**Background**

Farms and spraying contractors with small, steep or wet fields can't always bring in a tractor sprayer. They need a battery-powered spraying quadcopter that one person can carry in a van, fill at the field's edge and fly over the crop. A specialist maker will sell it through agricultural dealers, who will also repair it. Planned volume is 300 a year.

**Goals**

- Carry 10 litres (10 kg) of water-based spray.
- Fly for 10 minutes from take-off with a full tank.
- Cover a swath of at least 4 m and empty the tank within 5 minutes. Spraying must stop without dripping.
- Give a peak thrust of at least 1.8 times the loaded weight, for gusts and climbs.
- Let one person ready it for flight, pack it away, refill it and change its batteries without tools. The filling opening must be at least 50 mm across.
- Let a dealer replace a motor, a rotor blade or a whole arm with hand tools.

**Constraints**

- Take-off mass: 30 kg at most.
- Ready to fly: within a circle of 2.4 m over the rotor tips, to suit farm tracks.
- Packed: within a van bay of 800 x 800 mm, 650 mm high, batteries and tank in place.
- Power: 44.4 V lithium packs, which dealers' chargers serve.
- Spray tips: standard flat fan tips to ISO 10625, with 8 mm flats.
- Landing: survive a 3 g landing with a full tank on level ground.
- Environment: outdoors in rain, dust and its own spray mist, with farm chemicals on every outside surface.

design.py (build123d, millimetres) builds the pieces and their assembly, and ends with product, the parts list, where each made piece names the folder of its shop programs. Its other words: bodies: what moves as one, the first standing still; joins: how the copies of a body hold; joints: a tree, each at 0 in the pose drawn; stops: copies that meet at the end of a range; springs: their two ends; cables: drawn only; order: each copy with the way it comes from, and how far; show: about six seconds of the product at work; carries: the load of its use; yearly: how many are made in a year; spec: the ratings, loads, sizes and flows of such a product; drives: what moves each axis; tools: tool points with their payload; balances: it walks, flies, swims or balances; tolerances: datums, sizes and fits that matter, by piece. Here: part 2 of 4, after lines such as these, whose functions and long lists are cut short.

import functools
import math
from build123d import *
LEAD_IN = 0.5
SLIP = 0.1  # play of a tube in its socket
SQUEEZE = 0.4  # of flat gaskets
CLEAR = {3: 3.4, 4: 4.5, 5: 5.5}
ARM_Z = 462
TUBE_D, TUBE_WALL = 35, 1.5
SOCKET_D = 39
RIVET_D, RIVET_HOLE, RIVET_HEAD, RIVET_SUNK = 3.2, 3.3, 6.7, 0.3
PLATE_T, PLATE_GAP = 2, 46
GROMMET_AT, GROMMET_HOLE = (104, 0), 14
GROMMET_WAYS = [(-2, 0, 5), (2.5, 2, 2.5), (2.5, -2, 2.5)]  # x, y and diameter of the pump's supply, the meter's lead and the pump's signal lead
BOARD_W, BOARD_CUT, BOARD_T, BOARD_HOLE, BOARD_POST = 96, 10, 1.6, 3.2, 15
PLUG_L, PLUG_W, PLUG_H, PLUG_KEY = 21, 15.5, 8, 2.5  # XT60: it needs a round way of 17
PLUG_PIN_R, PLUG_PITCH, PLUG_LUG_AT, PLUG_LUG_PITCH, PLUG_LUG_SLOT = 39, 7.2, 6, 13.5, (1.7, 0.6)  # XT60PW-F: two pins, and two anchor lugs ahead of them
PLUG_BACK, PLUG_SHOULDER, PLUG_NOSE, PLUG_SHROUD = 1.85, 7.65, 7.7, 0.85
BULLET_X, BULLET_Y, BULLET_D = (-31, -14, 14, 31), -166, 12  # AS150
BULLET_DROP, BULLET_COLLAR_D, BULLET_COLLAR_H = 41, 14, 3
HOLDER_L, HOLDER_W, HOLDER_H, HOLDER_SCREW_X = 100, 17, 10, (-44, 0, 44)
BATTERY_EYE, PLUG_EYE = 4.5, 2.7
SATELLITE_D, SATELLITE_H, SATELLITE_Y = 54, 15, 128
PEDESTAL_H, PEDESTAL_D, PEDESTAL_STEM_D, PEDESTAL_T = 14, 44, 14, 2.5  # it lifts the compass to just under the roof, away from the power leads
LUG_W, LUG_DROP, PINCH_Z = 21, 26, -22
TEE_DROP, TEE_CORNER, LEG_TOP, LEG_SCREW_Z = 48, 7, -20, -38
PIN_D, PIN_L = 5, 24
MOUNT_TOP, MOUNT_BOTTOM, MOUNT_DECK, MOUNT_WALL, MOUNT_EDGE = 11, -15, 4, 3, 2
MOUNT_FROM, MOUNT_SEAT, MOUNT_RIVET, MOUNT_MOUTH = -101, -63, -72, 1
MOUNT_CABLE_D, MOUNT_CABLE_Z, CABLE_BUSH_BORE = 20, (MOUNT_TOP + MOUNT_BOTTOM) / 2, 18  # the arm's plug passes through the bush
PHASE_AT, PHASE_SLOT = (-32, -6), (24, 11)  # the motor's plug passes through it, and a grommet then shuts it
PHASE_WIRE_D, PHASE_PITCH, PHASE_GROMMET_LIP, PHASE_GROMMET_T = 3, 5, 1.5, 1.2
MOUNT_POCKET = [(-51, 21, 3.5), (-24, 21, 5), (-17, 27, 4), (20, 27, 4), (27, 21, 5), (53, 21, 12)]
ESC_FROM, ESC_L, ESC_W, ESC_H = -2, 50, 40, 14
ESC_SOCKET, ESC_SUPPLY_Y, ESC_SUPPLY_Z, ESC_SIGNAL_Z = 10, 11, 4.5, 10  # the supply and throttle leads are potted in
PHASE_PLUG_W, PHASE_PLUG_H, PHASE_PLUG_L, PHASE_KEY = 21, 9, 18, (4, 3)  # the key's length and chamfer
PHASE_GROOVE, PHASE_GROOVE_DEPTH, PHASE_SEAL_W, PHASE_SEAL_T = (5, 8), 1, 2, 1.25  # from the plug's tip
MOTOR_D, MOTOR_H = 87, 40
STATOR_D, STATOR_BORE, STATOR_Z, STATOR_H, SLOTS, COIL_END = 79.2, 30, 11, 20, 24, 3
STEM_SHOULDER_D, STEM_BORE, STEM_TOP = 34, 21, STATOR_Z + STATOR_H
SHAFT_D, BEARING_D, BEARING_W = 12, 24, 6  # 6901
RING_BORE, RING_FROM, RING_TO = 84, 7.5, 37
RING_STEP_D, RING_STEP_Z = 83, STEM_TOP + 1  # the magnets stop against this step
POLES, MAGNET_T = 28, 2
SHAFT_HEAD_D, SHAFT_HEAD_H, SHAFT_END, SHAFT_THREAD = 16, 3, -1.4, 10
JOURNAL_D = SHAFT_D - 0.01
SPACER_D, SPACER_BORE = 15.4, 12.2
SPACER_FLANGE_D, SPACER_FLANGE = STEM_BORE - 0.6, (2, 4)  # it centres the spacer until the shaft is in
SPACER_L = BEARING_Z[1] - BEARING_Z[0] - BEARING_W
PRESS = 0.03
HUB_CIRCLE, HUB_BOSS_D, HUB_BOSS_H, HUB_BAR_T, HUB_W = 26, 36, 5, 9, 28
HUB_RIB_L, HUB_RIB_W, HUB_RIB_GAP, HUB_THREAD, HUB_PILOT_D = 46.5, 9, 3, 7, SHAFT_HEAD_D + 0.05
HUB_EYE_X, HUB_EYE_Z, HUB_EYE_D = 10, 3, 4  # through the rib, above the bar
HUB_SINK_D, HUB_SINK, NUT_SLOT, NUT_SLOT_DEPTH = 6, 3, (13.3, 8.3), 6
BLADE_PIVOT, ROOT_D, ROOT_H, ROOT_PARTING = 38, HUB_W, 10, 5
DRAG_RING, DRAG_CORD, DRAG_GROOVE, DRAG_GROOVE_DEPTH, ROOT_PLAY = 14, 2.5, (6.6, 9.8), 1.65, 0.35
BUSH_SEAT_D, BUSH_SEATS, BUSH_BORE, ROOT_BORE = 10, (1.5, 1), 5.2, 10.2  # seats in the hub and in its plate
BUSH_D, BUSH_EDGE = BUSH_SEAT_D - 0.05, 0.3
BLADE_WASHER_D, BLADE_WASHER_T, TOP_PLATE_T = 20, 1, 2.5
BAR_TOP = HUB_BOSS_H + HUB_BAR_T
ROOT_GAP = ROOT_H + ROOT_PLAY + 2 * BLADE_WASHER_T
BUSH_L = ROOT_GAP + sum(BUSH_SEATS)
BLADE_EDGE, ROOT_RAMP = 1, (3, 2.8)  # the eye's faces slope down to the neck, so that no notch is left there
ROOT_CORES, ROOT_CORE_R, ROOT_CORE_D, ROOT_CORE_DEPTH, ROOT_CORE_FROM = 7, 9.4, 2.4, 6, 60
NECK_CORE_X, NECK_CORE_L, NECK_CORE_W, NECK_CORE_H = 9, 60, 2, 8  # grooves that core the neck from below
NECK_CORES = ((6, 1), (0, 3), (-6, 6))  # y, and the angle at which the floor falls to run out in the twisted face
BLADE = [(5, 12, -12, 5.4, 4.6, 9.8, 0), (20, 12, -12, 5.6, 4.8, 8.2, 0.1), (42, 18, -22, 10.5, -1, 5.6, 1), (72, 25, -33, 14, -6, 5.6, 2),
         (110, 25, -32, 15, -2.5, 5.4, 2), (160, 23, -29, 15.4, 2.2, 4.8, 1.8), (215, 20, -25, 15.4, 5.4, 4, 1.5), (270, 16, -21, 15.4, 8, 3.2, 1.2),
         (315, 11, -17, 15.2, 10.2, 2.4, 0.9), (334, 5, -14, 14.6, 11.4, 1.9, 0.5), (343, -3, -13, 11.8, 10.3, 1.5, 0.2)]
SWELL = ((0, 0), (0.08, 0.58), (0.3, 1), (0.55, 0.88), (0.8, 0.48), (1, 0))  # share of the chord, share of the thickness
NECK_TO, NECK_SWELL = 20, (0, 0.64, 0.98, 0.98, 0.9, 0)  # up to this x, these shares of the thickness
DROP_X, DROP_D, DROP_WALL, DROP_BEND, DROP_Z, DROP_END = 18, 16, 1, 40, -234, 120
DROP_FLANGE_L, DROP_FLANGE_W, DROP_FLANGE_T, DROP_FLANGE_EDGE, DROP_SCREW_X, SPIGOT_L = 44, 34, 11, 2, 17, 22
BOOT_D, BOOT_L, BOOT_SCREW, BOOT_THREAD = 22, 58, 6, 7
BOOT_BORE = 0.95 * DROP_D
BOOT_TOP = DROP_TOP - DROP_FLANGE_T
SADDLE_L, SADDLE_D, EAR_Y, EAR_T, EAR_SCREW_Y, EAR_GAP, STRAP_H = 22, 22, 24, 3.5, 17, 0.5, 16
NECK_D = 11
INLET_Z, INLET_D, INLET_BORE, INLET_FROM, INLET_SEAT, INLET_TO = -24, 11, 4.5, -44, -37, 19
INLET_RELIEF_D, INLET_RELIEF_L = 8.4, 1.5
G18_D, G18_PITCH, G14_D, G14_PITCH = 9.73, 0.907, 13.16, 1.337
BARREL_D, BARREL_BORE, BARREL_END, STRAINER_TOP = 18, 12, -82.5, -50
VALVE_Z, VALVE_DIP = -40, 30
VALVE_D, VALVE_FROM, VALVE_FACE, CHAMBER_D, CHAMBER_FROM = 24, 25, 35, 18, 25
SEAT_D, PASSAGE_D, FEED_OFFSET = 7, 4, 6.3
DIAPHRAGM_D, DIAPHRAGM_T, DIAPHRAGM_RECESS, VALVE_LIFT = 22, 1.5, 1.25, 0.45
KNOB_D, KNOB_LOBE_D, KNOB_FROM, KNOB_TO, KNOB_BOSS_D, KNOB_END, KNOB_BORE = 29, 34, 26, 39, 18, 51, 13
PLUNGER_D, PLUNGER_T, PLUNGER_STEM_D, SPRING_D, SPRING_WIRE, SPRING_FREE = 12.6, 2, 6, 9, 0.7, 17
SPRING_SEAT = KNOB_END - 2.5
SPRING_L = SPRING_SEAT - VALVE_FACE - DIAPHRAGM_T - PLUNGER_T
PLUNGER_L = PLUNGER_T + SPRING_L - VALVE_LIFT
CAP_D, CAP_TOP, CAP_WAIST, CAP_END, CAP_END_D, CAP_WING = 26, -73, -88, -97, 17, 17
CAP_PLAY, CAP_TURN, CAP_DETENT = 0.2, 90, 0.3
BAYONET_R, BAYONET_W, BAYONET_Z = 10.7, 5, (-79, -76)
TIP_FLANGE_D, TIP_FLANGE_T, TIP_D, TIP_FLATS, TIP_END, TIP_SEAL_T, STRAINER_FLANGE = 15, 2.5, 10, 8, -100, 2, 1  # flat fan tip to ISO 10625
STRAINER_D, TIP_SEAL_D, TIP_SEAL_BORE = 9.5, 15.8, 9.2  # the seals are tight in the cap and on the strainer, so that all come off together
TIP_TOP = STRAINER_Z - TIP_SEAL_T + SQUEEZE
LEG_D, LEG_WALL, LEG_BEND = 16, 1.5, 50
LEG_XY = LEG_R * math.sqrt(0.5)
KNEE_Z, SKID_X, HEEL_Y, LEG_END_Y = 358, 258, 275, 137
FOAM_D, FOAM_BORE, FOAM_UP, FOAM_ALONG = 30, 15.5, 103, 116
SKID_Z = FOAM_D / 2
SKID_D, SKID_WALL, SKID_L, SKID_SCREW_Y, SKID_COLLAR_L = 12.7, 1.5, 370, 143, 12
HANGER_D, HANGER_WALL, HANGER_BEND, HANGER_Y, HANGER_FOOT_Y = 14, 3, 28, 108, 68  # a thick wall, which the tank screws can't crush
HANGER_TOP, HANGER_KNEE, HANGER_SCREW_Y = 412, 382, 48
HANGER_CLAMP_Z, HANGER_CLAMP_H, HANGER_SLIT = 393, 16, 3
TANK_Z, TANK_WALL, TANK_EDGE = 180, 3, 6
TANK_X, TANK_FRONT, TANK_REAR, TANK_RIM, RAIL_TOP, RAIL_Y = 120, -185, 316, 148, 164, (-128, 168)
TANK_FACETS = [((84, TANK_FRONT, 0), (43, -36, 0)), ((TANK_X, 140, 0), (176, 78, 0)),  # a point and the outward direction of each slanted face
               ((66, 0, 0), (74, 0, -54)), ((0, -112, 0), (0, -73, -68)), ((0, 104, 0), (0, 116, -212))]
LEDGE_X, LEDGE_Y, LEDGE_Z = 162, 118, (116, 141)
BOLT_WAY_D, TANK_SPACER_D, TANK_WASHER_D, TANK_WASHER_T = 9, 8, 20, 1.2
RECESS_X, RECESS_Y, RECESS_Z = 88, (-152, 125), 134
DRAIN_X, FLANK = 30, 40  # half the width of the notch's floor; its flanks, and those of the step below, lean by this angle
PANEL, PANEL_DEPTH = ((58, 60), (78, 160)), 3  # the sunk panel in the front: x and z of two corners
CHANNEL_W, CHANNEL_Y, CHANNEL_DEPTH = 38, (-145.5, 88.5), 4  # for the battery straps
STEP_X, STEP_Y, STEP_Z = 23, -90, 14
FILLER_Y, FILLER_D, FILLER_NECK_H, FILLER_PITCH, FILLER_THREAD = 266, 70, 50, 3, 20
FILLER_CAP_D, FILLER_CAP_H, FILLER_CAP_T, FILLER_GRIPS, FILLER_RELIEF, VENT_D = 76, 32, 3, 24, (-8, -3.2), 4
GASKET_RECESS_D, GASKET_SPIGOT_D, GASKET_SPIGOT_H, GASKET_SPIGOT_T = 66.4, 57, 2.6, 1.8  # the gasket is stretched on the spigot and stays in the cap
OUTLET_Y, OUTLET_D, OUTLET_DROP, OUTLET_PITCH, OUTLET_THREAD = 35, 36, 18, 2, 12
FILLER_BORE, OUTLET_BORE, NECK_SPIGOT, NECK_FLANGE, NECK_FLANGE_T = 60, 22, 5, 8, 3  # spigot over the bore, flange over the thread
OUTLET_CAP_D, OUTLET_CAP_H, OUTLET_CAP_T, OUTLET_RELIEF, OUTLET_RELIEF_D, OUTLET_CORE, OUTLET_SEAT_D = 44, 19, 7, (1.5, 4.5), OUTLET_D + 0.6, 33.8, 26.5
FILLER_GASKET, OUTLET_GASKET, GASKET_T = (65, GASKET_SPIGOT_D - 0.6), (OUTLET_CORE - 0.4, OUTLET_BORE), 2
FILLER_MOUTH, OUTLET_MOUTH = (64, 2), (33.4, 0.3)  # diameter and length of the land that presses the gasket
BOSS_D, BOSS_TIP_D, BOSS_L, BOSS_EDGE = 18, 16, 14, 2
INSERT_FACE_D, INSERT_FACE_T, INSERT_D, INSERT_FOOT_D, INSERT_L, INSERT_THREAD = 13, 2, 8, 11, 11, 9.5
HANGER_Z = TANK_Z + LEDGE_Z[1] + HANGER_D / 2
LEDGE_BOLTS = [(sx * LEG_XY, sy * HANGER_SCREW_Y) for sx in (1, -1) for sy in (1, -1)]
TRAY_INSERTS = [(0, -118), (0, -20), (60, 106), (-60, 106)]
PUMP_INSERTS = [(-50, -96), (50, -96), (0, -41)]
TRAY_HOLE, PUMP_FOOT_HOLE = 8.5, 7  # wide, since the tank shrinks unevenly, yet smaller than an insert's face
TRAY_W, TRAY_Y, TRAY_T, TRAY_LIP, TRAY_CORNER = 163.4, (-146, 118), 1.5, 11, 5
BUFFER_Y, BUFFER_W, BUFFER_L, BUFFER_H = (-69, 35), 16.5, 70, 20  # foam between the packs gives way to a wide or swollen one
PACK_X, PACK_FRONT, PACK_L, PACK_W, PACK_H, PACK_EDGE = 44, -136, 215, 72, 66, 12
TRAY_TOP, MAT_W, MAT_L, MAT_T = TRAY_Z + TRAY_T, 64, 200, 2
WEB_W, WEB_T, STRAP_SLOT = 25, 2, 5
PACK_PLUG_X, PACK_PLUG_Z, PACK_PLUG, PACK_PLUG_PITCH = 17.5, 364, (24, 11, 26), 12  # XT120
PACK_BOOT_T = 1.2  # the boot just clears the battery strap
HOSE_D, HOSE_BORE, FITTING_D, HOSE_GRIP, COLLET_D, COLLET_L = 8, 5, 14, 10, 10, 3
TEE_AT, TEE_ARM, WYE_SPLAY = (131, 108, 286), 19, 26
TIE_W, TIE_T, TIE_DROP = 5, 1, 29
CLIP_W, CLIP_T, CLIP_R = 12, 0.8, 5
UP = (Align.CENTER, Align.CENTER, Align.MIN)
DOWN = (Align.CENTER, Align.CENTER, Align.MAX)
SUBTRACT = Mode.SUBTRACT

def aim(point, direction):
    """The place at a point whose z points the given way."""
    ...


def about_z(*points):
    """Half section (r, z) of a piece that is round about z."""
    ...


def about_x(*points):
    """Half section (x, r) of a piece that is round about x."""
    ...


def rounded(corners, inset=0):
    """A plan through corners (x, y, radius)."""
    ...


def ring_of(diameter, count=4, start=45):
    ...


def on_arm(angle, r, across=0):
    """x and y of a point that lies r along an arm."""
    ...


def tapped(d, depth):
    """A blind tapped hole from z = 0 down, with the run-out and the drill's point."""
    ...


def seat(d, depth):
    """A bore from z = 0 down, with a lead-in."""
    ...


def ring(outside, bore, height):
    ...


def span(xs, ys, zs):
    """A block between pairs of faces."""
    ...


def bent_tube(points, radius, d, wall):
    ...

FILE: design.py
def make_flux_ring():
    # Bell, ring and magnets are balanced as one to grade G6.3, with putty inside the ring
    with BuildPart() as flux_ring:
        add(ring(MOTOR_D, RING_STEP_D, RING_TO - RING_FROM))
        Cylinder(RING_BORE / 2, RING_STEP_Z - RING_FROM, align=UP, mode=SUBTRACT)
    return flux_ring.part


def make_rotor_shaft():
    journal, tight, top = JOURNAL_D / 2, (SHAFT_D + PRESS) / 2, MOTOR_H + SHAFT_HEAD_H
    with BuildPart() as shaft:
        revolve(about_z((0, SHAFT_END), (journal - LEAD_IN, SHAFT_END), (journal, SHAFT_END + LEAD_IN), (journal, STEM_TOP), (tight, STEM_TOP), (tight, MOTOR_H),
                        (SHAFT_HEAD_D / 2, MOTOR_H), (SHAFT_HEAD_D / 2, top - LEAD_IN), (SHAFT_HEAD_D / 2 - LEAD_IN, top), (0, top)), Axis.Z)
        with Locations(aim((0, 0, SHAFT_END), (0, 0, -1))):
            add(tapped(5, SHAFT_THREAD), mode=SUBTRACT)
    return shaft.part


def make_bearing_spacer():
    with BuildPart() as spacer:
        Cylinder(SPACER_D / 2, SPACER_L, align=UP)
        with Locations((0, 0, SPACER_FLANGE[0])):
            Cylinder(SPACER_FLANGE_D / 2, SPACER_FLANGE[1] - SPACER_FLANGE[0], align=UP)
        Hole(SPACER_BORE / 2)
    return spacer.part


# ======== Propeller

def nut_slots():
    """Each keeps a blade bolt's nut from turning."""
    with BuildSketch() as slots:
        with GridLocations(2 * BLADE_PIVOT, 0, 2, 1):
            SlotOverall(*NUT_SLOT)
    return slots.sketch


def make_propeller_hub():
    with BuildPart() as hub:
        Cylinder(HUB_BOSS_D / 2, BAR_TOP, align=UP)
        with BuildSketch(Plane.XY.offset(HUB_BOSS_H)) as bar:
            SlotCenterToCenter(2 * BLADE_PIVOT, HUB_W)
            Circle(HUB_BOSS_D / 2)
            fillet(bar.vertices().filter_by(lambda v: abs(v.X) < HUB_BOSS_D / 2 and abs(v.Y) > 1), 5.5)
        extrude(amount=HUB_BAR_T)
        with BuildSketch(Plane.XY.offset(BAR_TOP)):  # the rib stops the folded blades
            SlotOverall(HUB_RIB_L, HUB_RIB_W)
        extrude(amount=ROOT_GAP - HUB_RIB_GAP)
        with Locations((0, 0, BAR_TOP)):
            Cylinder(HUB_RIB_W / 2, ROOT_GAP, align=UP)
        with Locations(*[aim((s * HUB_EYE_X, 0, BAR_TOP + HUB_EYE_Z), (0, 1, 0)) for s in (1, -1)]):
            Hole(HUB_EYE_D / 2)
        with Locations(aim((0, 0, 0), (0, 0, -1))):
            add(seat(HUB_PILOT_D, SHAFT_HEAD_H + 0.5), mode=SUBTRACT)
        with Locations(*[(*p, BAR_TOP) for p in ring_of(HUB_CIRCLE)]):
            CounterBoreHole(CLEAR[3] / 2, HUB_SINK_D / 2, HUB_SINK)
        with Locations(*[(s * BLADE_PIVOT, 0, BAR_TOP) for s in (1, -1)]):
            CounterBoreHole(CLEAR[5] / 2, BUSH_SEAT_D / 2, BUSH_SEATS[0])
        extrude(Pos(0, 0, HUB_BOSS_H) * nut_slots(), NUT_SLOT_DEPTH, mode=SUBTRACT)
        with Locations((0, 0, BAR_TOP + ROOT_GAP)):
            add(tapped(3, HUB_THREAD), mode=SUBTRACT)
    return hub.part


def hub_plate_blank():
    with BuildPart() as plate:
        with BuildSketch():
            SlotCenterToCenter(2 * BLADE_PIVOT, HUB_W)
            Circle(CLEAR[3] / 2, mode=SUBTRACT)
            with GridLocations(2 * BLADE_PIVOT, 0, 2, 1):
                Circle(CLEAR[5] / 2, mode=SUBTRACT)
            with Locations(*ring_of(HUB_CIRCLE)):  # the hub's screws go in through these
                Circle(HUB_SINK_D / 2, mode=SUBTRACT)
        extrude(amount=TOP_PLATE_T)
    return plate.part


def make_hub_plate():
    with BuildPart() as plate:
        add(hub_plate_blank())
        with GridLocations(2 * BLADE_PIVOT, 0, 2, 1):
            Cylinder(BUSH_SEAT_D / 2, BUSH_SEATS[1], align=UP, mode=SUBTRACT)
    return plate.part


def make_blade_bush():
    # Seated in hub and plate, it takes the blade's pull in double shear; the bolt only clamps
    with BuildPart() as bush:
        Cylinder(BUSH_D / 2, BUSH_L, align=UP)
        chamfer(bush.edges().filter_by(GeomType.CIRCLE), BUSH_EDGE)
        Hole(BUSH_BORE / 2)
    return bush.part


def camber_line(lead, trail, lead_z, trail_z, camber):
    return [(lead + (trail - lead) * t, lead_z + (trail_z - lead_z) * t + 4 * camber * t * (1 - t)) for t, _ in SWELL]


def aerofoil(x, lead, trail, lead_z, trail_z, thick, camber):
    """A low-cambered section with blunt edges."""
    swell = NECK_SWELL if x <= NECK_TO else [s for _, s in SWELL]

    def side(sign):
        return [(y, z + sign * (BLADE_EDGE + (thick - BLADE_EDGE) * s) / 2) for (y, z), s in zip(camber_line(lead, trail, lead_z, trail_z, camber), swell)]

    with BuildSketch(Plane.YZ.offset(x)) as section:
        with BuildLine():
            back = Spline(*side(1))
            face = Spline(*side(-1))
            Line(back @ 0, face @ 0)
            Line(back @ 1, face @ 1)
        make_face()
    return section.sketch


def core_pin(d, depth):
    """A drafted, ball-ended pocket from z = 0 up."""
    with BuildPart() as pin:
        with BuildSketch():
            Circle(d / 2)
        extrude(amount=depth, taper=1)
        fillet(pin.faces().sort_by(Axis.Z)[-1].edges(), d / 2 - 0.3)
    return pin.part


def neck_core_places(hand=1):
    return [Pos(NECK_CORE_X, hand * y, ROOT_CORE_DEPTH) * Rot(0, fall, 0) for y, fall in NECK_CORES]


def neck_core():
    """A drafted, round-floored groove that runs along x from the origin, open toward -z."""
    with BuildPart() as groove:
        with BuildSketch(Plane.XY.offset(-NECK_CORE_H)):
            with Locations((NECK_CORE_L / 2, 0)):
                SlotCenterToCenter(NECK_CORE_L, NECK_CORE_W)
        extrude(amount=NECK_CORE_H, taper=1)
        fillet(groove.faces().sort_by(Axis.Z)[-1].edges(), NECK_CORE_W / 2 - 0.3)
    return groove.part


@functools.cache
def make_left_blade():
    # Each blade is conditioned and weighed on a moment scale, on its own bore; blades are paired within PAIR_MOMENT, and are only ever changed as a pair
    r, draft, (run, drop) = ROOT_D / 2, 0.1, ROOT_RAMP
    with BuildPart() as blade:
        loft([aerofoil(*row) for row in BLADE])
        revolve(about_z((0, 0), (r - run, 0), (r - draft, drop), (r, ROOT_PARTING), (r - draft, ROOT_H - drop), (r - run, ROOT_H), (0, ROOT_H)), Axis.Z)
        with BuildSketch(Plane.XZ):  # an O-ring, squeezed by a fifth, gives the pivot its friction
            with Locations((sum(DRAG_GROOVE) / 2, ROOT_H)):
                RectangleRounded(DRAG_GROOVE[1] - DRAG_GROOVE[0], 2 * DRAG_GROOVE_DEPTH, 0.8)
        revolve(axis=Axis.Z, mode=SUBTRACT)
        with PolarLocations(ROOT_CORE_R, ROOT_CORES, ROOT_CORE_FROM, 360 - 2 * ROOT_CORE_FROM, endpoint=True):  # the ribs between these pockets carry the pull to the bore
            add(core_pin(ROOT_CORE_D, ROOT_CORE_DEPTH), mode=SUBTRACT)
        with Locations(*neck_core_places()):  # they leave four ribs along the blade
            add(neck_core(), mode=SUBTRACT)
        Hole(ROOT_BORE / 2)
    return blade.part


def make_right_blade():
    with BuildPart() as blade:
        add(mirror(make_left_blade(), Plane.XZ, mode=Mode.PRIVATE))
    return blade.part


# ======== Drop tube and nozzle

def make_drop_socket():
    with BuildPart() as socket:
        with BuildSketch():
            SlotOverall(DROP_FLANGE_L, DROP_FLANGE_W)
        extrude(amount=-DROP_FLANGE_T)
        chamfer(socket.faces().sort_by(Axis.Z)[0].edges(), DROP_FLANGE_EDGE)
        with GridLocations(2 * DROP_SCREW_X, 0, 2, 1):
            Hole(CLEAR[3] / 2)
        Cylinder(DROP_D / 2, DROP_FLANGE_T + SPIGOT_L, align=DOWN)
        chamfer(socket.faces().sort_by(Axis.Z)[0].edges(), LEAD_IN)
        with Locations(aim((0, DROP_D / 2, -DROP_FLANGE_T - BOOT_SCREW), (0, 1, 0))):
            add(tapped(3, BOOT_THREAD), mode=SUBTRACT)
    return socket.part


def make_drop_boot():
    # A rubber sleeve lets the drop tube give way when it strikes the crop
    with BuildPart() as boot:
        Cylinder(BOOT_D / 2, BOOT_L, align=DOWN)
        Hole(BOOT_BORE / 2)
        with Locations(aim((0, 0, -BOOT_SCREW), (0, 1, 0))):
            Cylinder(CLEAR[3] / 2, BOOT_D, align=UP, mode=SUBTRACT)
    return boot.part


DROP_PATH = [(DROP_X, 0, BOOT_TOP - SPIGOT_L), (DROP_X, 0, DROP_Z), (DROP_END, 0, DROP_Z)]


def make_drop_tube():
    return bent_tube(DROP_PATH, DROP_BEND, DROP_D, DROP_WALL)


# The valve's z runs inboard and down; its x points up
VALVE = Plane((0, 0, VALVE_Z), x_dir=(-math.sin(math.radians(VALVE_DIP)), 0, math.cos(math.radians(VALVE_DIP))),
              z_dir=(-math.cos(math.radians(VALVE_DIP)), 0, -math.sin(math.radians(VALVE_DIP))))
EAR_PLAN = [(SADDLE_L / 2, 0), (SADDLE_L / 2 - 3, EAR_Y), (3 - SADDLE_L / 2, EAR_Y), (-SADDLE_L / 2, 0), (3 - SADDLE_L / 2, -EAR_Y), (SADDLE_L / 2 - 3, -EAR_Y)]


def nozzle_saddle():
    top = -EAR_GAP / 2
    with BuildPart() as saddle:
        with BuildSketch(Plane.YZ):
            Circle(SADDLE_D / 2)
            Polygon((-EAR_Y, top), (-EAR_Y, top - EAR_T), (EAR_Y, top - EAR_T), (EAR_Y, top), align=None)
            split(bisect_by=Plane.XZ.offset(-top), keep=Keep.TOP)
        extrude(amount=SADDLE_L / 2, both=True)
        with BuildSketch():
            Polygon(*EAR_PLAN, align=None)
        extrude(amount=-SADDLE_D, mode=Mode.INTERSECT)
        with GridLocations(0, 2 * EAR_SCREW_Y, 1, 2):
            Hole(CLEAR[3] / 2)
    return saddle.part


def valve_housing():
    with BuildPart() as housing:
        revolve(about_z((0, 0), (SEAT_D / 2 + 0.5, 0), (SEAT_D / 2 + 1.5, CHAMBER_FROM - 7), (VALVE_D / 2, CHAMBER_FROM - 0.5), (VALVE_D / 2, VALVE_FACE), (0, VALVE_FACE)), Axis.Z)
        with Locations((FEED_OFFSET, 0, 0)):
            Cylinder(PASSAGE_D / 2 + 2.2, CHAMBER_FROM, align=UP)
    return housing.part


FEED_FROM = -FEED_OFFSET * math.tan(math.radians(VALVE_DIP))  # along the valve, where its feed meets the neck's axis


def valve_passages():
    """The feed, the chamber round the seat, and the way out through the seat."""
    with BuildPart() as passages:
        revolve(about_z((SEAT_D / 2, VALVE_FACE), (CHAMBER_D / 2, VALVE_FACE), (CHAMBER_D / 2 - 0.3, CHAMBER_FROM + 1), (SEAT_D / 2 + 0.3, CHAMBER_FROM - 4)), Axis.Z)
        Cylinder(PASSAGE_D / 2, VALVE_FACE, align=UP)
        with Locations((FEED_OFFSET, 0, FEED_FROM)):
            Cylinder(PASSAGE_D / 2, CHAMBER_FROM + 2 - FEED_FROM, align=UP)
    return passages.part


def make_nozzle_body():
    # One moulding: saddle, inlet, drip valve, and the barrel with its two bayonet lugs
    relief, feed_z = INLET_SEAT - INLET_RELIEF_L, VALVE.from_local_coords((FEED_OFFSET, 0, FEED_FROM)).Z
    with BuildPart() as body:
        add(nozzle_saddle())
        revolve(about_z((0, -DROP_D / 2 + 1), (NECK_D / 2, -DROP_D / 2 + 1), (NECK_D / 2, VALVE_Z), (BARREL_D / 2, STRAINER_TOP - 1), (BARREL_D / 2, BARREL_END), (0, BARREL_END)), Axis.Z)
        with BuildSketch(Plane.XY.offset(BAYONET_Z[0])):
            Circle(BAYONET_R)
            Rectangle(BAYONET_W, 2 * CAP_D, mode=Mode.INTERSECT)
        extrude(amount=BAYONET_Z[1] - BAYONET_Z[0])
        with BuildSketch(Plane.XY.offset(INLET_Z)):  # G1/8 for the push-in fitting, with a relief, so that it screws right home
            Polygon((INLET_FROM, 0), (INLET_FROM, G18_D / 2), (relief, G18_D / 2), (relief, INLET_RELIEF_D / 2), (INLET_SEAT, INLET_RELIEF_D / 2), (INLET_SEAT, INLET_D / 2),
                    (INLET_TO, INLET_D / 2), (INLET_TO, 0), align=None)
        revolve(axis=Axis((0, 0, INLET_Z), (1, 0, 0)))
        with Locations(VALVE):
            add(valve_housing())
            add(valve_passages(), mode=SUBTRACT)
        Cylinder(DROP_D / 2, SADDLE_L + 2, rotation=(0, 90, 0), mode=SUBTRACT)
        with Locations(aim((INLET_FROM, 0, INLET_Z), (1, 0, 0))):
            Cylinder(INLET_BORE / 2, NECK_D / 2 - INLET_FROM, align=UP, mode=SUBTRACT)
        with Locations((0, 0, feed_z - 1)):
            Cylinder(INLET_BORE / 2 + 0.2, INLET_Z - feed_z + 1, align=UP, mode=SUBTRACT)
        revolve(about_z((0, BARREL_END), (BARREL_BORE / 2, BARREL_END), (BARREL_BORE / 2 - 0.5, STRAINER_TOP), (PASSAGE_D / 2 + 0.5, VALVE_Z + 1), (0, VALVE_Z + 1)), Axis.Z, mode=SUBTRACT)
    return body.part


def make_nozzle_strap():
    foot = EAR_GAP / 2
    with BuildPart() as strap:
        with BuildSketch(Plane.YZ):
            with BuildLine():
                crown = ThreePointArc((-EAR_Y, foot + EAR_T), (0, STRAP_H), (EAR_Y, foot + EAR_T))
                Polyline(crown @ 1, (EAR_Y, foot), (-EAR_Y, foot), crown @ 0)
            make_face()
        extrude(amount=SADDLE_L / 2, both=True)
        with BuildSketch(Plane.XY.offset(foot)):
            RectangleRounded(SADDLE_L, 2 * EAR_Y - 0.4, 4)
        extrude(amount=STRAP_H, taper=1.5, mode=Mode.INTERSECT)
        with BuildPart(mode=SUBTRACT):  # hollow between the two arched ribs
            with BuildSketch(Plane.XY.offset(foot + EAR_T)):
                Rectangle(SADDLE_L - 6, 3 * EAR_Y)
            extrude(amount=STRAP_H, taper=-1.5)
            Cylinder(SADDLE_D / 2, 2 * SADDLE_L, rotation=(0, 90, 0), mode=SUBTRACT)
        Cylinder(DROP_D / 2, 2 * SADDLE_L, rotation=(0, 90, 0), mode=SUBTRACT)
        with GridLocations(0, 2 * EAR_SCREW_Y, 1, 2):
            Hole(CLEAR[3] / 2)
    return strap.part


def make_valve_knob():
    # It seats on the housing's face, which sets the squeeze of the diaphragm's rim
    clamp, recess = VALVE_FACE + DIAPHRAGM_RECESS, DIAPHRAGM_D / 2 + SLIP
    with BuildPart() as knob:
        with BuildSketch(Plane.XY.offset(KNOB_FROM)):
            with PolarLocations(0, 3):
                SlotOverall(KNOB_LOBE_D, 4)
        extrude(amount=KNOB_TO - KNOB_FROM - 1, taper=1.5)
        revolve(about_z((0, KNOB_FROM), (KNOB_D / 2, KNOB_FROM), (KNOB_D / 2 - 0.3, KNOB_TO), (KNOB_BOSS_D / 2, KNOB_TO), (KNOB_BOSS_D / 2 - 0.3, KNOB_END), (0, KNOB_END)), Axis.Z)
        revolve(about_z((0, KNOB_FROM), (VALVE_D / 2, KNOB_FROM), (VALVE_D / 2, VALVE_FACE), (recess, VALVE_FACE), (recess, clamp),
                        (CHAMBER_D / 2, clamp), (KNOB_BORE / 2 + 0.1, clamp + 2 * VALVE_LIFT), (KNOB_BORE / 2 - 0.05, SPRING_SEAT), (0, SPRING_SEAT)), Axis.Z, mode=SUBTRACT)
        Hole(1)  # vent
    return knob.part


def make_diaphragm():
    with BuildPart() as diaphragm:
        Cylinder(DIAPHRAGM_D / 2, DIAPHRAGM_T, align=UP)
    return diaphragm.part


def make_plunger():
    with BuildPart() as plunger:
        Cylinder(PLUNGER_D / 2, PLUNGER_T, align=UP)
        Cylinder(PLUNGER_STEM_D / 2, PLUNGER_L, align=UP)
    return plunger.part


def make_valve_spring():
    return ring(SPRING_D, SPRING_D - 2 * SPRING_WIRE, SPRING_L)


def make_nozzle_cap():
    # A quarter turn takes the lugs past a detent to a stop, which sets both the squeeze of the seals and the way that the fan points
    shoulder, track, half = TIP_TOP - TIP_FLANGE_T, BAYONET_R + CAP_PLAY, BAYONET_W / 2 + CAP_PLAY
    floor = BAYONET_Z[0] - CAP_DETENT - CAP_PLAY
    with BuildPart() as cap:
        with BuildSketch(Plane.XY.offset(CAP_TOP)):
            SlotOverall(2 * CAP_WING, 4.5, rotation=90)
            SlotOverall(CAP_D + 4, 4)
        extrude(amount=CAP_WAIST - CAP_TOP, taper=2)
        revolve(about_z((0, CAP_TOP), (CAP_D / 2, CAP_TOP), (CAP_D / 2 - 0.4, CAP_WAIST), (CAP_END_D / 2 + 1, shoulder - 2), (CAP_END_D / 2, CAP_END), (0, CAP_END)), Axis.Z)
        with BuildSketch(Plane.XY.offset(floor)):  # the lugs' way in
            Circle(track)
            Rectangle(2 * CAP_D, 2 * half, mode=Mode.INTERSECT)
        extrude(amount=CAP_TOP - floor, mode=SUBTRACT)
        with BuildSketch(Plane.XY.offset(floor)):  # their tracks
            with PolarLocations(0, 2):
                Polygon((0, 0), (0, CAP_D), (-CAP_D, CAP_D), (-CAP_D, 0), align=None)
            Circle(track, mode=Mode.INTERSECT)
        extrude(amount=BAYONET_Z[1] - CAP_DETENT - floor, mode=SUBTRACT)
        with BuildSketch(Plane.XY.offset(floor)):  # their seats
            Circle(track)
            Rectangle(2 * half, 2 * CAP_D, mode=Mode.INTERSECT)
        extrude(amount=BAYONET_Z[1] - floor, mode=SUBTRACT)
        revolve(about_z((0, CAP_TOP), (BARREL_D / 2 + CAP_PLAY, CAP_TOP), (BARREL_D / 2 + CAP_PLAY, BARREL_END - SQUEEZE), (TIP_FLANGE_D / 2 + CAP_PLAY, BARREL_END - SQUEEZE),
                        (TIP_FLANGE_D / 2 + CAP_PLAY, shoulder), (0, shoulder)), Axis.Z, mode=SUBTRACT)
        with BuildSketch(Plane.XY.offset(CAP_END)):  # the slot keys the tip's flats
            Circle(TIP_D / 2 + CAP_PLAY)
            Rectangle(TIP_FLATS + CAP_PLAY, CAP_D, mode=Mode.INTERSECT)
        extrude(amount=shoulder - CAP_END, mode=SUBTRACT)
    return cap.part


def make_tip_seal():
    return ring(TIP_SEAL_D, TIP_SEAL_BORE, TIP_SEAL_T)


# ======== Landing gear

def leg_path(hand):
    return [(LEG_XY, hand * LEG_XY, ARM_Z + LEG_TOP), (LEG_XY, hand * LEG_XY, KNEE_Z), (SKID_X, hand * HEEL_Y, SKID_Z), (SKID_X, hand * LEG_END_Y, SKID_Z)]


def leg_holes(hand):
    return [((LEG_XY, hand * LEG_XY, ARM_Z + LEG_SCREW_Z), (*on_arm(hand * 45 + 90, 1), 0)), ((SKID_X, hand * SKID_SCREW_Y, SKID_Z), (1, 0, 0))]


def leg(hand):
    # Legs and hangers are bent soft, and aged to T6 afterwards
    with BuildPart() as tube:
        add(bent_tube(leg_path(hand), LEG_BEND, LEG_D, LEG_WALL))
        with Locations(*[aim(*hole) for hole in leg_holes(hand)]):
            Cylinder(CLEAR[3] / 2, 2 * LEG_D, mode=SUBTRACT)
    return tube.part


def make_left_leg():
    return leg(1)


def make_right_leg():
    return leg(-1)

def heel_plane(hand):
    """The plane of a leg's lower bend: from its corner, x runs along the skid and y up the leg."""
    _, knee, heel, end = map(Vector, leg_path(hand))
    return Plane(heel, x_dir=end - heel, z_dir=(end - heel).cross(knee - heel))


def make_foam_sleeve():
    up = heel_plane(1).to_local_coords(Vector(leg_path(1)[1])).normalized()
    return bent_tube([up * FOAM_UP, (0, 0, 0), (FOAM_ALONG, 0, 0)], LEG_BEND, FOAM_D, (FOAM_D - FOAM_BORE) / 2)


def make_skid():
    with BuildPart() as skid:
        with BuildSketch(Plane.XZ):
            Circle(SKID_D / 2)
            Circle(SKID_D / 2 - SKID_WALL, mode=SUBTRACT)
        extrude(amount=SKID_L / 2, both=True)
        with Locations(*[aim((0, s * SKID_SCREW_Y, 0), (1, 0, 0)) for s in (1, -1)]):
            Cylinder(CLEAR[3] / 2, 2 * SKID_D, mode=SUBTRACT)
    return skid.part


def make_skid_collar():
    with BuildPart() as collar:
        with BuildSketch():
            RectangleRounded(LUG_W, LUG_W, TEE_CORNER)
        extrude(amount=SKID_COLLAR_L / 2, both=True)
        with Locations((0, 0, SKID_COLLAR_L / 2)):
            add(seat(LEG_D + SLIP, SKID_COLLAR_L), mode=SUBTRACT)
        Cylinder(CLEAR[3] / 2, 2 * LUG_W, rotation=(0, 90, 0), mode=SUBTRACT)
    return collar.part


HANGER_PATH = [(0, s * y, z - HANGER_Z) for s in (-1, 1) for y, z in ((HANGER_Y, HANGER_TOP), (HANGER_Y, HANGER_KNEE), (HANGER_FOOT_Y, HANGER_Z))[::-s]]
HANGER_SPAN = LEG_XY - HANGER_Y
HANGER_PIN_HOLES = [((0, s * HANGER_Y, HANGER_CLAMP_Z + HANGER_CLAMP_H / 2 - HANGER_Z), (1, 0, 0)) for s in (1, -1)]


def make_hanger():
    with BuildPart() as hanger:
        add(bent_tube(HANGER_PATH, HANGER_BEND, HANGER_D, HANGER_WALL))
        with GridLocations(0, 2 * HANGER_SCREW_Y, 1, 2):
            Cylinder(CLEAR[5] / 2, 2 * HANGER_D, mode=SUBTRACT)
        with Locations(*[aim(*hole) for hole in HANGER_PIN_HOLES]):
            Cylinder(CLEAR[3] / 2, 2 * HANGER_D, mode=SUBTRACT)
    return hanger.part


def make_hanger_clamp():
    # One screw across the slit pinches both the leg (at x = 0) and the hanger; a cross bolt carries the hanger, and the clamp can't pass the leg's knee
    with BuildPart() as clamp:
        with BuildSketch():
            with Locations((HANGER_SPAN / 2, 0)):
                SlotCenterToCenter(HANGER_SPAN, LUG_W)
                Rectangle(HANGER_SPAN, HANGER_SLIT, mode=SUBTRACT)
        extrude(amount=HANGER_CLAMP_H)
        for x, d in ((0, LEG_D), (HANGER_SPAN, HANGER_D)):
            with Locations((x, 0, HANGER_CLAMP_H)):
                add(seat(d + SLIP, HANGER_CLAMP_H), mode=SUBTRACT)
        with Locations(aim((HANGER_SPAN / 2, 0, HANGER_CLAMP_H / 2), (0, 1, 0))):
            Cylinder(CLEAR[4] / 2, LUG_W, align=UP, mode=SUBTRACT)
            Cylinder(4 / 2, LUG_W, align=DOWN, mode=SUBTRACT)
        with Locations(aim((HANGER_SPAN, 0, HANGER_CLAMP_H / 2), (0, 1, 0))):
            Hole(CLEAR[3] / 2)
    return clamp.part


# ======== Tank

TANK_INSERTS = [Pos(*p, RECESS_Z) for p in TRAY_INSERTS] + [aim((*p, 0), (0, 0, -1)) for p in PUMP_INSERTS]


def boss_taper(grow=0):
    """A boss, and the pocket that it is welded into; grow gives the skin over the pocket."""
    with BuildPart() as taper:
        Cone(BOSS_TIP_D / 2, BOSS_D / 2, BOSS_L, align=DOWN)
        fillet(taper.faces().sort_by(Axis.Z)[0].edges(), BOSS_EDGE)
        if grow:
            offset(amount=grow)
    return taper.part


def notch(half, floor, way, y):
    """A notch with leaning flanks that opens up (way 1) or down from its floor, and runs from y out of the tank's front."""
    rise = 2 * STEP_Z
    with BuildPart() as cutter:
        with BuildSketch(Plane.XZ.offset(-y)):
            Polygon(*[(s * (half + h * math.tan(math.radians(FLANK))), floor + way * h) for s, h in ((-1, 0), (1, 0), (1, rise), (-1, rise))[::way]], align=None)
        extrude(amount=y - TANK_FRONT + TANK_EDGE)
    return cutter.part


def front_panel(grow=0):
    with BuildPart() as panel:
        with BuildSketch(Plane.XZ.offset(-TANK_FRONT)):
            Polygon(*PANEL, *[(-x, z) for x, z in PANEL[::-1]], align=None)
        extrude(amount=-PANEL_DEPTH, taper=60)
        if grow:
            offset(amount=grow)
    return panel.part


def strap_channel(grow=0):
    """Its sloping ends turn the strap up into the tray's slots."""
    with BuildPart() as channel:
        with BuildSketch():
            with Locations((0, sum(CHANNEL_Y) / 2)):
                RectangleRounded(CHANNEL_W, CHANNEL_Y[1] - CHANNEL_Y[0], TANK_EDGE)
        extrude(amount=-CHANNEL_DEPTH, taper=45)
        if grow:
            offset(amount=grow)
    return channel.part


@functools.cache
def tank_body(inset=0):
    """The solid inside the tank's outer face, or inside a face that lies inset under it."""
    far = 400
    with BuildPart() as body:
        add(span((-TANK_X, TANK_X), (TANK_FRONT, TANK_REAR), (0, RAIL_TOP)))
        for (x, y, z), (nx, ny, nz) in TANK_FACETS:
            for s in (1, -1) if nx else (1,):
                split(bisect_by=Plane((s * x, y, z), z_dir=(s * nx, ny, nz)), keep=Keep.BOTTOM)
        add(span((-LEDGE_X, LEDGE_X), (-LEDGE_Y, LEDGE_Y), LEDGE_Z))
        for room in (((-far, far), (-far, RAIL_Y[0]), (TANK_RIM, far)), ((-far, far), (RAIL_Y[1], far), (TANK_RIM, far)),
                     ((-RECESS_X, RECESS_X), (-far, far), (TANK_RIM, far)), ((-RECESS_X, RECESS_X), RECESS_Y, (RECESS_Z, far))):
            add(span(*room), mode=SUBTRACT)
        add([notch(DRAIN_X, RECESS_Z, 1, 0), notch(STEP_X, STEP_Z, -1, STEP_Y)], mode=SUBTRACT)
        fillet(body.edges(), TANK_EDGE)
        if inset:
            offset(amount=-inset)
        add(front_panel(inset), mode=SUBTRACT)
        with Locations(*TANK_INSERTS):  # blind pockets: the wall closes round each boss, so that none reaches the liquid
            add(boss_taper(inset), mode=SUBTRACT)
        with Locations(*[(s * PACK_X, 0, RECESS_Z) for s in (1, -1)]):
            add(strap_channel(inset), mode=SUBTRACT)
        with Locations(*[(*p, sum(LEDGE_Z) / 2) for p in LEDGE_BOLTS]):  # a moulded sleeve joins both skins of the ledge round each bolt
            Cylinder(BOLT_WAY_D / 2 + inset, LEDGE_Z[1] - LEDGE_Z[0], mode=SUBTRACT)
    return body.part


def make_tank():
    with BuildPart() as tank:
        add(tank_body())
        add(tank_body(TANK_WALL), mode=SUBTRACT)
        with Locations((0, FILLER_Y, TANK_RIM)):
            Cylinder((FILLER_BORE + NECK_SPIGOT) / 2, 4 * TANK_WALL, mode=SUBTRACT)
        with Locations((0, OUTLET_Y, 0)):
            Cylinder((OUTLET_BORE + NECK_SPIGOT) / 2, 4 * TANK_WALL, mode=SUBTRACT)
    return tank.part


def neck_profile(d, bore, height, mouth):
    """The outside of a neck as (diameter, z), from its mouth to its spigot."""
    spigot, (land_d, land) = bore + NECK_SPIGOT - 2 * SLIP, mouth
    return [(land_d, height), (land_d, height - land), (d, height - land - (d - land_d) / 2), (d, NECK_FLANGE_T), (d + NECK_FLANGE, NECK_FLANGE_T), (d + NECK_FLANGE, 0),
            (spigot, 0), (spigot, -TANK_WALL)]


def neck(d, bore, height, mouth):
    with BuildPart() as piece:
        revolve(about_z((bore / 2, height), *[(across / 2, z) for across, z in neck_profile(d, bore, height, mouth)], (bore / 2, -TANK_WALL)), Axis.Z)
    return piece.part


FILLER_NECK, OUTLET_NECK = (FILLER_D, FILLER_BORE, FILLER_NECK_H, FILLER_MOUTH), (OUTLET_D, OUTLET_BORE, OUTLET_DROP, OUTLET_MOUTH)


def make_filler_neck():
    return neck(*FILLER_NECK)


def make_outlet_neck():
    return neck(*OUTLET_NECK)


def make_filler_cap():
    # z from the face that presses the gasket
    r, skirt, recess, spigot = FILLER_CAP_D / 2, FILLER_CAP_T - FILLER_CAP_H, GASKET_RECESS_D / 2, GASKET_SPIGOT_D / 2
    with BuildPart() as cap:
        revolve(about_z((0, FILLER_CAP_T), (r - 3, FILLER_CAP_T), (r - 1, FILLER_CAP_T - 2), (r - 0.4, skirt), (0, skirt)), Axis.Z)
        with BuildSketch(Plane.XY.offset(skirt)):
            with PolarLocations(r - 1.6, FILLER_GRIPS):
                Ellipse(1.8, 2.8)
        extrude(amount=-skirt - 6, taper=1)
        revolve(about_z((0, skirt), (FILLER_D / 2 + 0.7, skirt), (FILLER_D / 2 + 0.5, -FILLER_THREAD - 0.5), (FILLER_D / 2, -FILLER_THREAD), (FILLER_D / 2, FILLER_RELIEF[1]),
                        (recess, FILLER_RELIEF[1]), (recess, 0), (0, 0)), Axis.Z, mode=SUBTRACT)
        with BuildSketch():
            Circle(spigot)
            Circle(spigot - GASKET_SPIGOT_T, mode=SUBTRACT)
        extrude(amount=-GASKET_SPIGOT_H)
        chamfer(cap.faces().filter_by(Plane.XY).sort_by_distance((spigot, 0, -GASKET_SPIGOT_H))[0].outer_wire().edges(), LEAD_IN)
        Hole(VENT_D / 2)
    return cap.part


def make_filler_gasket():
    return ring(*FILLER_GASKET, GASKET_T)


def make_outlet_cap():
    # The strainer's flange lies in a recess, and the gasket seals on the shelf round it
    r, top, (low, high) = OUTLET_CAP_D / 2, OUTLET_CAP_H - OUTLET_CAP_T, OUTLET_RELIEF
    with BuildPart() as cap:
        revolve(about_z((G14_D / 2, -OUTLET_CAP_T), (r - 1.5, -OUTLET_CAP_T), (r, 1.5 - OUTLET_CAP_T), (r, top), (OUTLET_D / 2, top), (OUTLET_D / 2, high),
                        (OUTLET_RELIEF_D / 2, high), (OUTLET_RELIEF_D / 2, low), (OUTLET_CORE / 2, low), (OUTLET_CORE / 2, STRAINER_FLANGE),
                        (OUTLET_SEAT_D / 2, STRAINER_FLANGE), (OUTLET_SEAT_D / 2, 0), (G14_D / 2, 0)), Axis.Z)  # G1/4 for the elbow
    return cap.part


def make_outlet_gasket():
    return ring(*OUTLET_GASKET, GASKET_T)


def tray_openings():
    with BuildSketch() as openings:
        with Locations(*[(s * PACK_X, y) for s in (1, -1) for y in (PACK_FRONT - STRAP_SLOT / 2, PACK_FRONT + PACK_L + STRAP_SLOT / 2)]):  # for the straps
            SlotOverall(WEB_W + STRAP_SLOT + 1, STRAP_SLOT)
        for s in (1, -1):
            with Locations((s * PACK_X, PACK_FRONT + PACK_L / 2)):
                with GridLocations(0, 22, 1, 8):
                    SlotOverall(56, 10, rotation=s * 25)
        with Locations(*TRAY_INSERTS):
            Circle(TRAY_HOLE / 2)
    return openings.sketch


def make_battery_tray():
    # The lips keep the packs from sliding outward
    with BuildPart() as tray:
        with BuildSketch(Plane.XZ.offset(-TRAY_Y[0])):
            for inset, mode in ((0, Mode.ADD), (TRAY_T, SUBTRACT)):
                x, bend = TRAY_W / 2 - inset, 2 * TRAY_T - inset
                add(rounded([(-x, inset, bend), (x, inset, bend), (x, TRAY_LIP, 0), (-x, TRAY_LIP, 0)]), mode=mode)
        extrude(amount=TRAY_Y[1] - TRAY_Y[0], dir=(0, 1, 0))
        fillet(tray.edges().filter_by(Axis.X).group_by(Axis.Z)[-1], TRAY_CORNER)
        extrude(tray_openings(), TRAY_T, mode=SUBTRACT)
    return tray.part


# ======== Standard parts

CAP_HEADS = {3: (5.5, 3, 2.5), 4: (7, 4, 3), 5: (8.5, 5, 4)}  # ISO 4762: head, height, key
BUTTON_HEADS = {3: (5.7, 1.65, 2), 4: (7.6, 2.2, 2.5), 5: (9.5, 2.75, 3)}  # ISO 7380
LOCK_NUTS = {3: (5.5, 2.4, 4), 5: (8, 4.7, 6.2)}  # ISO 10511: flats, hexagon, height


def screw(d, length, button=False):
    head, high, key = (BUTTON_HEADS if button else CAP_HEADS)[d]
    crown = [(head / 2, 0.15 * high), (0.44 * head, 0.45 * high), (0.34 * head, 0.78 * high), (0.22 * head, high)] if button else [(head / 2, 0.9 * high), (0.45 * head, high)]
    with BuildPart() as piece:
        revolve(about_z((0, -length), (0.38 * d, -length), (d / 2, 0.12 * d - length), (d / 2, 0), (head / 2, 0), *crown, (0, high)), Axis.Z)
        with BuildSketch(Plane.XY.offset(high)):
            RegularPolygon(key / 2, 6, major_radius=False)
        extrude(amount=-0.55 * high, mode=SUBTRACT)
    return piece.part


def lock_nut(d):
    flats, hexagon, high = LOCK_NUTS[d]
    with BuildPart() as nut:
        with BuildSketch():
            RegularPolygon(flats / 2, 6, major_radius=False)
        extrude(amount=hexagon)
        Cone(0.49 * flats, 0.41 * flats, high, align=UP)
        Hole(d / 2)
    return nut.part


def rivet(head, grip):
    """A blind rivet as set: head is its outline above the shank."""
    r = RIVET_D / 2
    with BuildPart() as piece:
        revolve(about_z(*head, (r, -grip), (2.3, -grip - 1.3), (1.7, -grip - 3), (0, -grip - 3)), Axis.Z)
    return piece.part


def make_flush_rivet():
    return rivet([(0, 0), (RIVET_HEAD / 2, 0), (RIVET_D / 2, -1.01)], SOCKET_D / 2 - RIVET_SUNK - TUBE_D / 2 + TUBE_WALL + 0.1)


def make_dome_rivet():
    return rivet([(0, 1.1), (1.6, 0.95), (3.2, 0.3), (3.2, 0), (RIVET_D / 2, 0)], SOCKET_D / 2 - TUBE_D / 2 + TUBE_WALL + 0.1)


def make_pivot_pin():
    with BuildPart() as pin:
        Cylinder(PIN_D / 2, PIN_L, align=UP)
        chamfer(pin.edges().filter_by(GeomType.CIRCLE), LEAD_IN)
    return pin.part


def make_bearing_outer_ring():
    # With its balls and seals
    with BuildPart() as outer:
        revolve(about_z((BEARING_D / 2, 0), (BEARING_D / 2, BEARING_W), (10.1, BEARING_W), (10.1, BEARING_W - 0.3), (7.96, BEARING_W - 0.3), (7.96, 0.3), (10.1, 0.3), (10.1, 0)), Axis.Z)
    return outer.part


def o_ring(bore, cord):
    with BuildPart() as piece:
        Torus((bore + cord) / 2, cord / 2)
    return piece.part


def insert_body():
    with BuildPart() as body:
        Cylinder(INSERT_D / 2, INSERT_L, align=DOWN)
        Cylinder(INSERT_FACE_D / 2, INSERT_FACE_T, align=DOWN)
        with BuildSketch(Plane.XY.offset(-INSERT_L)):
            RegularPolygon(INSERT_FOOT_D / 2, 6)
        extrude(amount=INSERT_FACE_T)
    return body.part


def make_insert():
    # Its hexagon foot keeps it in its boss. Tray and pump bear on its face, so that a screw's preload doesn't pull at the plastic
    with BuildPart() as insert:
        add(insert_body())
        Hole(5 / 2, INSERT_THREAD)
    return insert.part


def make_boss():
    # Of the tank's own plastic, and spun into its pocket until the whole taper has fused; the tank's mould takes no inserts
    with BuildPart() as boss:
        add(boss_taper())
        add(insert_body(), mode=SUBTRACT)
    return boss.part


def make_board_post():
    with BuildPart() as post:
        with BuildSketch():
            RegularPolygon(5.5 / 2, 6, major_radius=False)
        extrude(amount=BOARD_POST)
        Hole(3 / 2)
    return post.part


def make_grommet():
    r = GROMMET_HOLE / 2
    with BuildPart() as grommet:
        revolve(about_z((0, -2), (r + 2, -2), (r + 2, 0), (r, 0), (r, PLATE_T), (r + 2, PLATE_T), (r + 2, PLATE_T + 2), (0, PLATE_T + 2)), Axis.Z)
        for x, y, d in GROMMET_WAYS:
            with Locations((x, y)):
                Hole(d / 2)
    return grommet.part


def make_cable_bush():
    r, bore, length = MOUNT_CABLE_D / 2, CABLE_BUSH_BORE / 2, MOUNT_POCKET[0][0] - MOUNT_SEAT
    with BuildPart() as bush:
        revolve(about_x((-1.5, bore), (-1.5, r + 2), (0, r + 2), (0, r + 0.2), (length, r + 0.2), (length, bore)), Axis.X)
    return bush.part


def make_phase_grommet():
    # z from the deck's top; it comes threaded on the motor's wires, and is tight on them and in the slot
    with BuildPart() as grommet:
        for grow, top, height in ((PHASE_GROMMET_LIP, PHASE_GROMMET_T, PHASE_GROMMET_T), (0.2, 0, MOUNT_DECK), (PHASE_GROMMET_LIP, -MOUNT_DECK, PHASE_GROMMET_T)):
            with BuildSketch(Plane.XY.offset(top)):
                SlotOverall(*[size + 2 * grow for size in PHASE_SLOT], rotation=90)
            extrude(amount=-height)
        with GridLocations(0, PHASE_PITCH, 1, 3):
            Hole(PHASE_WIRE_D / 2 - 0.1)
    return grommet.part


def tie(d):
    """A cable tie, crossed into a second loop for the hose."""
    with BuildPart() as piece:
        with BuildSketch(Plane.YZ):
            Circle(d / 2 + TIE_T)
            Rectangle(4, TIE_DROP, align=(Align.CENTER, Align.MAX))
            with Locations((0, -TIE_DROP)):
                Circle(HOSE_D / 2 + 0.2 + TIE_T)
                Circle(HOSE_D / 2 + 0.2, mode=SUBTRACT)
            Circle(d / 2, mode=SUBTRACT)
        extrude(amount=TIE_W / 2, both=True)
    return piece.part


def make_tank_clip():
    # Origin on the hose's axis; its tab lies under the nut of a tank screw
    bolt = LEG_XY - TEE_AT[0]
    with BuildPart() as clip:
        with BuildSketch(Plane.XZ):
            Circle(CLIP_R)
            with Locations((0, CLIP_R)):
                Rectangle(bolt + CLIP_W / 2, CLIP_T, align=(Align.MIN, Align.MAX))
            Circle(HOSE_D / 2 + 0.1, mode=SUBTRACT)
        extrude(amount=CLIP_W / 2, both=True)
        with Locations((bolt, 0)):
            Hole(CLEAR[5] / 2)
    return clip.part


def make_hose_clamp():
    with BuildPart() as clamp:
        Cylinder(BOOT_D / 2 + 0.7, 6, align=UP)
        with Locations((-BOOT_D / 2 - 2.5, 0, 3)):
            Cylinder(2.8, 14, rotation=(90, 0, 0))
        Hole(BOOT_D / 2)
    return clamp.part


def make_tube_plug():
    with BuildPart() as plug:
        Cylinder(DROP_D / 2, 2, align=UP)
        Cylinder(DROP_D / 2 - DROP_WALL + 0.3, 8, align=DOWN)
    return plug.part


# ======== Bought units

def make_stator():
    tooth_from, tooth_to = 26, STATOR_D / 2 - 1.2
    with BuildPart() as stator:
        with BuildSketch():
            Circle(STATOR_D / 2)
            Circle(tooth_to, mode=SUBTRACT)
            with PolarLocations(STATOR_D / 2, SLOTS, 180 / SLOTS):
                Rectangle(4, 2, mode=SUBTRACT)
            Circle(tooth_from)
            with PolarLocations(21, 6):
                Circle(2.8, mode=SUBTRACT)
            with PolarLocations((tooth_from + tooth_to) / 2, SLOTS):
                Rectangle(tooth_to - tooth_from + 1, 3.6)
            Circle(STATOR_BORE / 2, mode=SUBTRACT)
        extrude(amount=STATOR_H)
    return stator.part


def make_windings():
    with BuildPart() as windings:
        with BuildSketch(Plane.XY.offset(-COIL_END)):
            with PolarLocations(32.3, SLOTS):
                Trapezoid(8.8, 11, 84.5, rotation=90)
        extrude(amount=STATOR_H + 2 * COIL_END)
        with BuildSketch():
            with PolarLocations(32.3, SLOTS):
                Rectangle(13, 3.6)
        extrude(amount=STATOR_H, mode=SUBTRACT)
        with BuildSketch(Plane.XY.offset(-COIL_END)):  # the links from coil to coil
            Circle(28)
            Circle(26.2, mode=SUBTRACT)
        extrude(amount=2)
    return windings.part


def make_magnets():
    outside = RING_BORE / 2 - 0.03
    with BuildPart() as magnets:
        with BuildSketch():
            Circle(outside)
            Circle(RING_BORE / 2 - MAGNET_T, mode=SUBTRACT)
        extrude(amount=STATOR_H + 1)
        with BuildSketch():  # a comb at the top keeps them apart
            with PolarLocations(outside, POLES):
                Rectangle(3 * MAGNET_T, 1.6)
        extrude(amount=STATOR_H, mode=SUBTRACT)
    return magnets.part


def module(length, width, height, sockets=()):
    """A cased unit that stands on z = 0, with sockets (x, y, width) in its sides."""
    with BuildPart() as case:
        with BuildSketch():
            RectangleRounded(width, length, 4)
        extrude(amount=height)
        chamfer(case.faces().sort_by(Axis.Z)[-1].edges(), 1)
        for x, y, wide in sockets:
            with Locations((x * width / 2, y * length / 2, height / 2)):
                Box(*((6, wide) if abs(x) == 1 else (wide, 6)), 5, mode=SUBTRACT)
    return case.part


def plug_oval(z, grow=0):
    """The section of the motor's plug, at z from its tip."""
    with BuildSketch(Plane.XY.offset(z)) as oval:
        SlotOverall(PHASE_PLUG_W + 2 * grow, PHASE_PLUG_H + 2 * grow)
    return oval.sketch


def phase_plug_body(grow=0):
    length, corner = PHASE_KEY
    with BuildPart() as plug:
        extrude(plug_oval(0, grow), PHASE_PLUG_L)
        with BuildSketch():  # the key
            with Locations((PHASE_PLUG_W / 2, PHASE_PLUG_H / 2)):
                RegularPolygon(1.5 * corner, 4)
        extrude(amount=length, mode=SUBTRACT)
    return plug.part


def make_phase_plug():
    # Moulded onto the motor's three wires; its contacts lie behind the seal
    with BuildPart() as plug:
        add(phase_plug_body())
        extrude(plug_oval(PHASE_GROOVE[0], 1) - plug_oval(PHASE_GROOVE[0], -PHASE_GROOVE_DEPTH), PHASE_GROOVE[1] - PHASE_GROOVE[0], mode=SUBTRACT)
    return plug.part


def make_phase_seal():
    z = (sum(PHASE_GROOVE) - PHASE_SEAL_W) / 2
    with BuildPart() as seal:
        extrude(plug_oval(z, PHASE_SEAL_T - PHASE_GROOVE_DEPTH) - plug_oval(z, -PHASE_GROOVE_DEPTH), PHASE_SEAL_W)
    return seal.part


PHASE_SOCKET = Plane((ESC_SOCKET - ESC_L / 2, PHASE_AT[1], ESC_H / 2), x_dir=(0, -1, 0), z_dir=(-1, 0, 0)).location


def make_speed_controller():
    with BuildPart() as controller:
        add(module(ESC_W, ESC_L, ESC_H))
        with Locations(PHASE_SOCKET):
            add(phase_plug_body(-PRESS / 2), mode=SUBTRACT)
    return controller.part


def make_satellite_unit():
    with BuildPart() as puck:
        Cylinder(SATELLITE_D / 2, SATELLITE_H, align=UP)
        fillet(puck.faces().sort_by(Axis.Z)[-1].edges(), 6)
    return puck.part


def make_pedestal():
    r, stem, top = PEDESTAL_D / 2, PEDESTAL_STEM_D / 2, PEDESTAL_H - PEDESTAL_T
    with BuildPart() as pedestal:
        revolve(about_z((0, 0), (r, 0), (r, PEDESTAL_T), (stem, PEDESTAL_T + 1), (stem, top - 1), (r, top), (r, PEDESTAL_H), (0, PEDESTAL_H)), Axis.Z)
    return pedestal.part


def keyed_section(x, inset=0):
    """An XT60 that lies on z = 0; the cut corners are on the side of its minus pole."""
    with BuildSketch(Plane.YZ.offset(x)) as section:
        with Locations((0, PLUG_H / 2)):
            key = Rectangle(PLUG_W - 2 * inset, PLUG_H - 2 * inset)
        chamfer(key.vertices().group_by(Axis.X)[0], PLUG_KEY - inset / 2)
    return section.sketch


def make_arm_socket():
    # Origin between its pins, on the board
    with BuildPart() as socket:
        add(span((-PLUG_BACK, PLUG_SHOULDER), (-PLUG_W / 2, PLUG_W / 2), (0, PLUG_H)))
        chamfer(socket.edges().filter_by(Axis.Z).group_by(Axis.X)[0], 2)
        extrude(keyed_section(PLUG_SHOULDER, PLUG_SHROUD), PLUG_NOSE)
        with GridLocations(0, PLUG_PITCH, 1, 2):
            Cylinder(PLUG_EYE / 2 - 0.15, BOARD_T + 1.5, align=DOWN)
        with Locations((PLUG_LUG_AT, 0, 0)), GridLocations(0, PLUG_LUG_PITCH, 1, 2):
            Box(1.2, 0.3, BOARD_T + 1, align=DOWN)
    return socket.part


def make_arm_plug():
    with BuildPart() as plug:
        extrude(keyed_section(0), PLUG_L)
        extrude(keyed_section(0, PLUG_SHROUD + PRESS / 2), PLUG_NOSE + 0.3, mode=SUBTRACT)
    return plug.part


def make_bullet_plug():
    # Socket and plug as one; the socket's collar lies between the lower plate and the holder
    r, collar, top = BULLET_D / 2, BULLET_COLLAR_D / 2, PLATE_T + HOLDER_H
    with BuildPart() as plug:
        revolve(about_z((0, top), (r, top), (r, PLATE_T + BULLET_COLLAR_H), (collar, PLATE_T + BULLET_COLLAR_H), (collar, PLATE_T), (r, PLATE_T), (r, -24), (r - 0.6, -24),
                        (r - 0.6, -25), (r, -25), (r, 4 - BULLET_DROP), (r - 1.5, -BULLET_DROP), (0, -BULLET_DROP)), Axis.Z)
    return plug.part


def make_pack():
    with BuildPart() as pack:
        with BuildSketch(Plane.YZ):
            with Locations((PACK_L / 2, PACK_H / 2)):
                side = Rectangle(PACK_L, PACK_H)
            fillet(side.vertices().group_by(Axis.Y)[-1], PACK_EDGE)
        extrude(amount=PACK_W / 2, both=True)
        fillet([e for f in pack.faces().filter_by(Axis.X) for e in f.edges()], 4)
    return pack.part


def make_pack_mat():
    with BuildPart() as mat:
        with BuildSketch():
            RectangleRounded(MAT_W, MAT_L, 6)
        extrude(amount=MAT_T)
    return mat.part


def make_pack_buffer():
    with BuildPart() as buffer:
        Box(BUFFER_W, BUFFER_L, BUFFER_H, align=UP)
    return buffer.part


def make_pack_plug():
    with BuildPart() as plug:
        Box(*PACK_PLUG, align=(Align.CENTER, Align.MAX, Align.CENTER))
        chamfer(plug.edges().filter_by(Axis.Z).group_by(Axis.Y)[0], 2)
    return plug.part


def make_pack_boot():
    # Origin on the pack's face; it is pushed back by hand to bare the plug
    wide, deep, high = PACK_PLUG
    with BuildPart() as boot:
        with BuildSketch(Plane.XY.offset(-high / 2)):
            with Locations((0, -PACK_BOOT_T - deep / 2)):
                Rectangle(wide + 2 * PACK_BOOT_T, deep + 2 * PACK_BOOT_T)
                Rectangle(wide - 2 * SLIP, deep - 2 * SLIP, mode=SUBTRACT)
        extrude(amount=high)
    return boot.part


def make_battery_strap():
    with BuildPart() as strap:
        with BuildSketch(Plane.YZ):
            for grow, mode in ((WEB_T, Mode.ADD), (0, SUBTRACT)):
                low = -MAT_T - TRAY_T - grow
                add(rounded([(-grow, low, 0.2 + grow), (PACK_L + grow, low, 0.2 + grow), (PACK_L + grow, PACK_H + grow, PACK_EDGE + grow), (-grow, PACK_H + grow, PACK_EDGE + grow)]), mode=mode)
        extrude(amount=WEB_W / 2, both=True)
    return strap.part
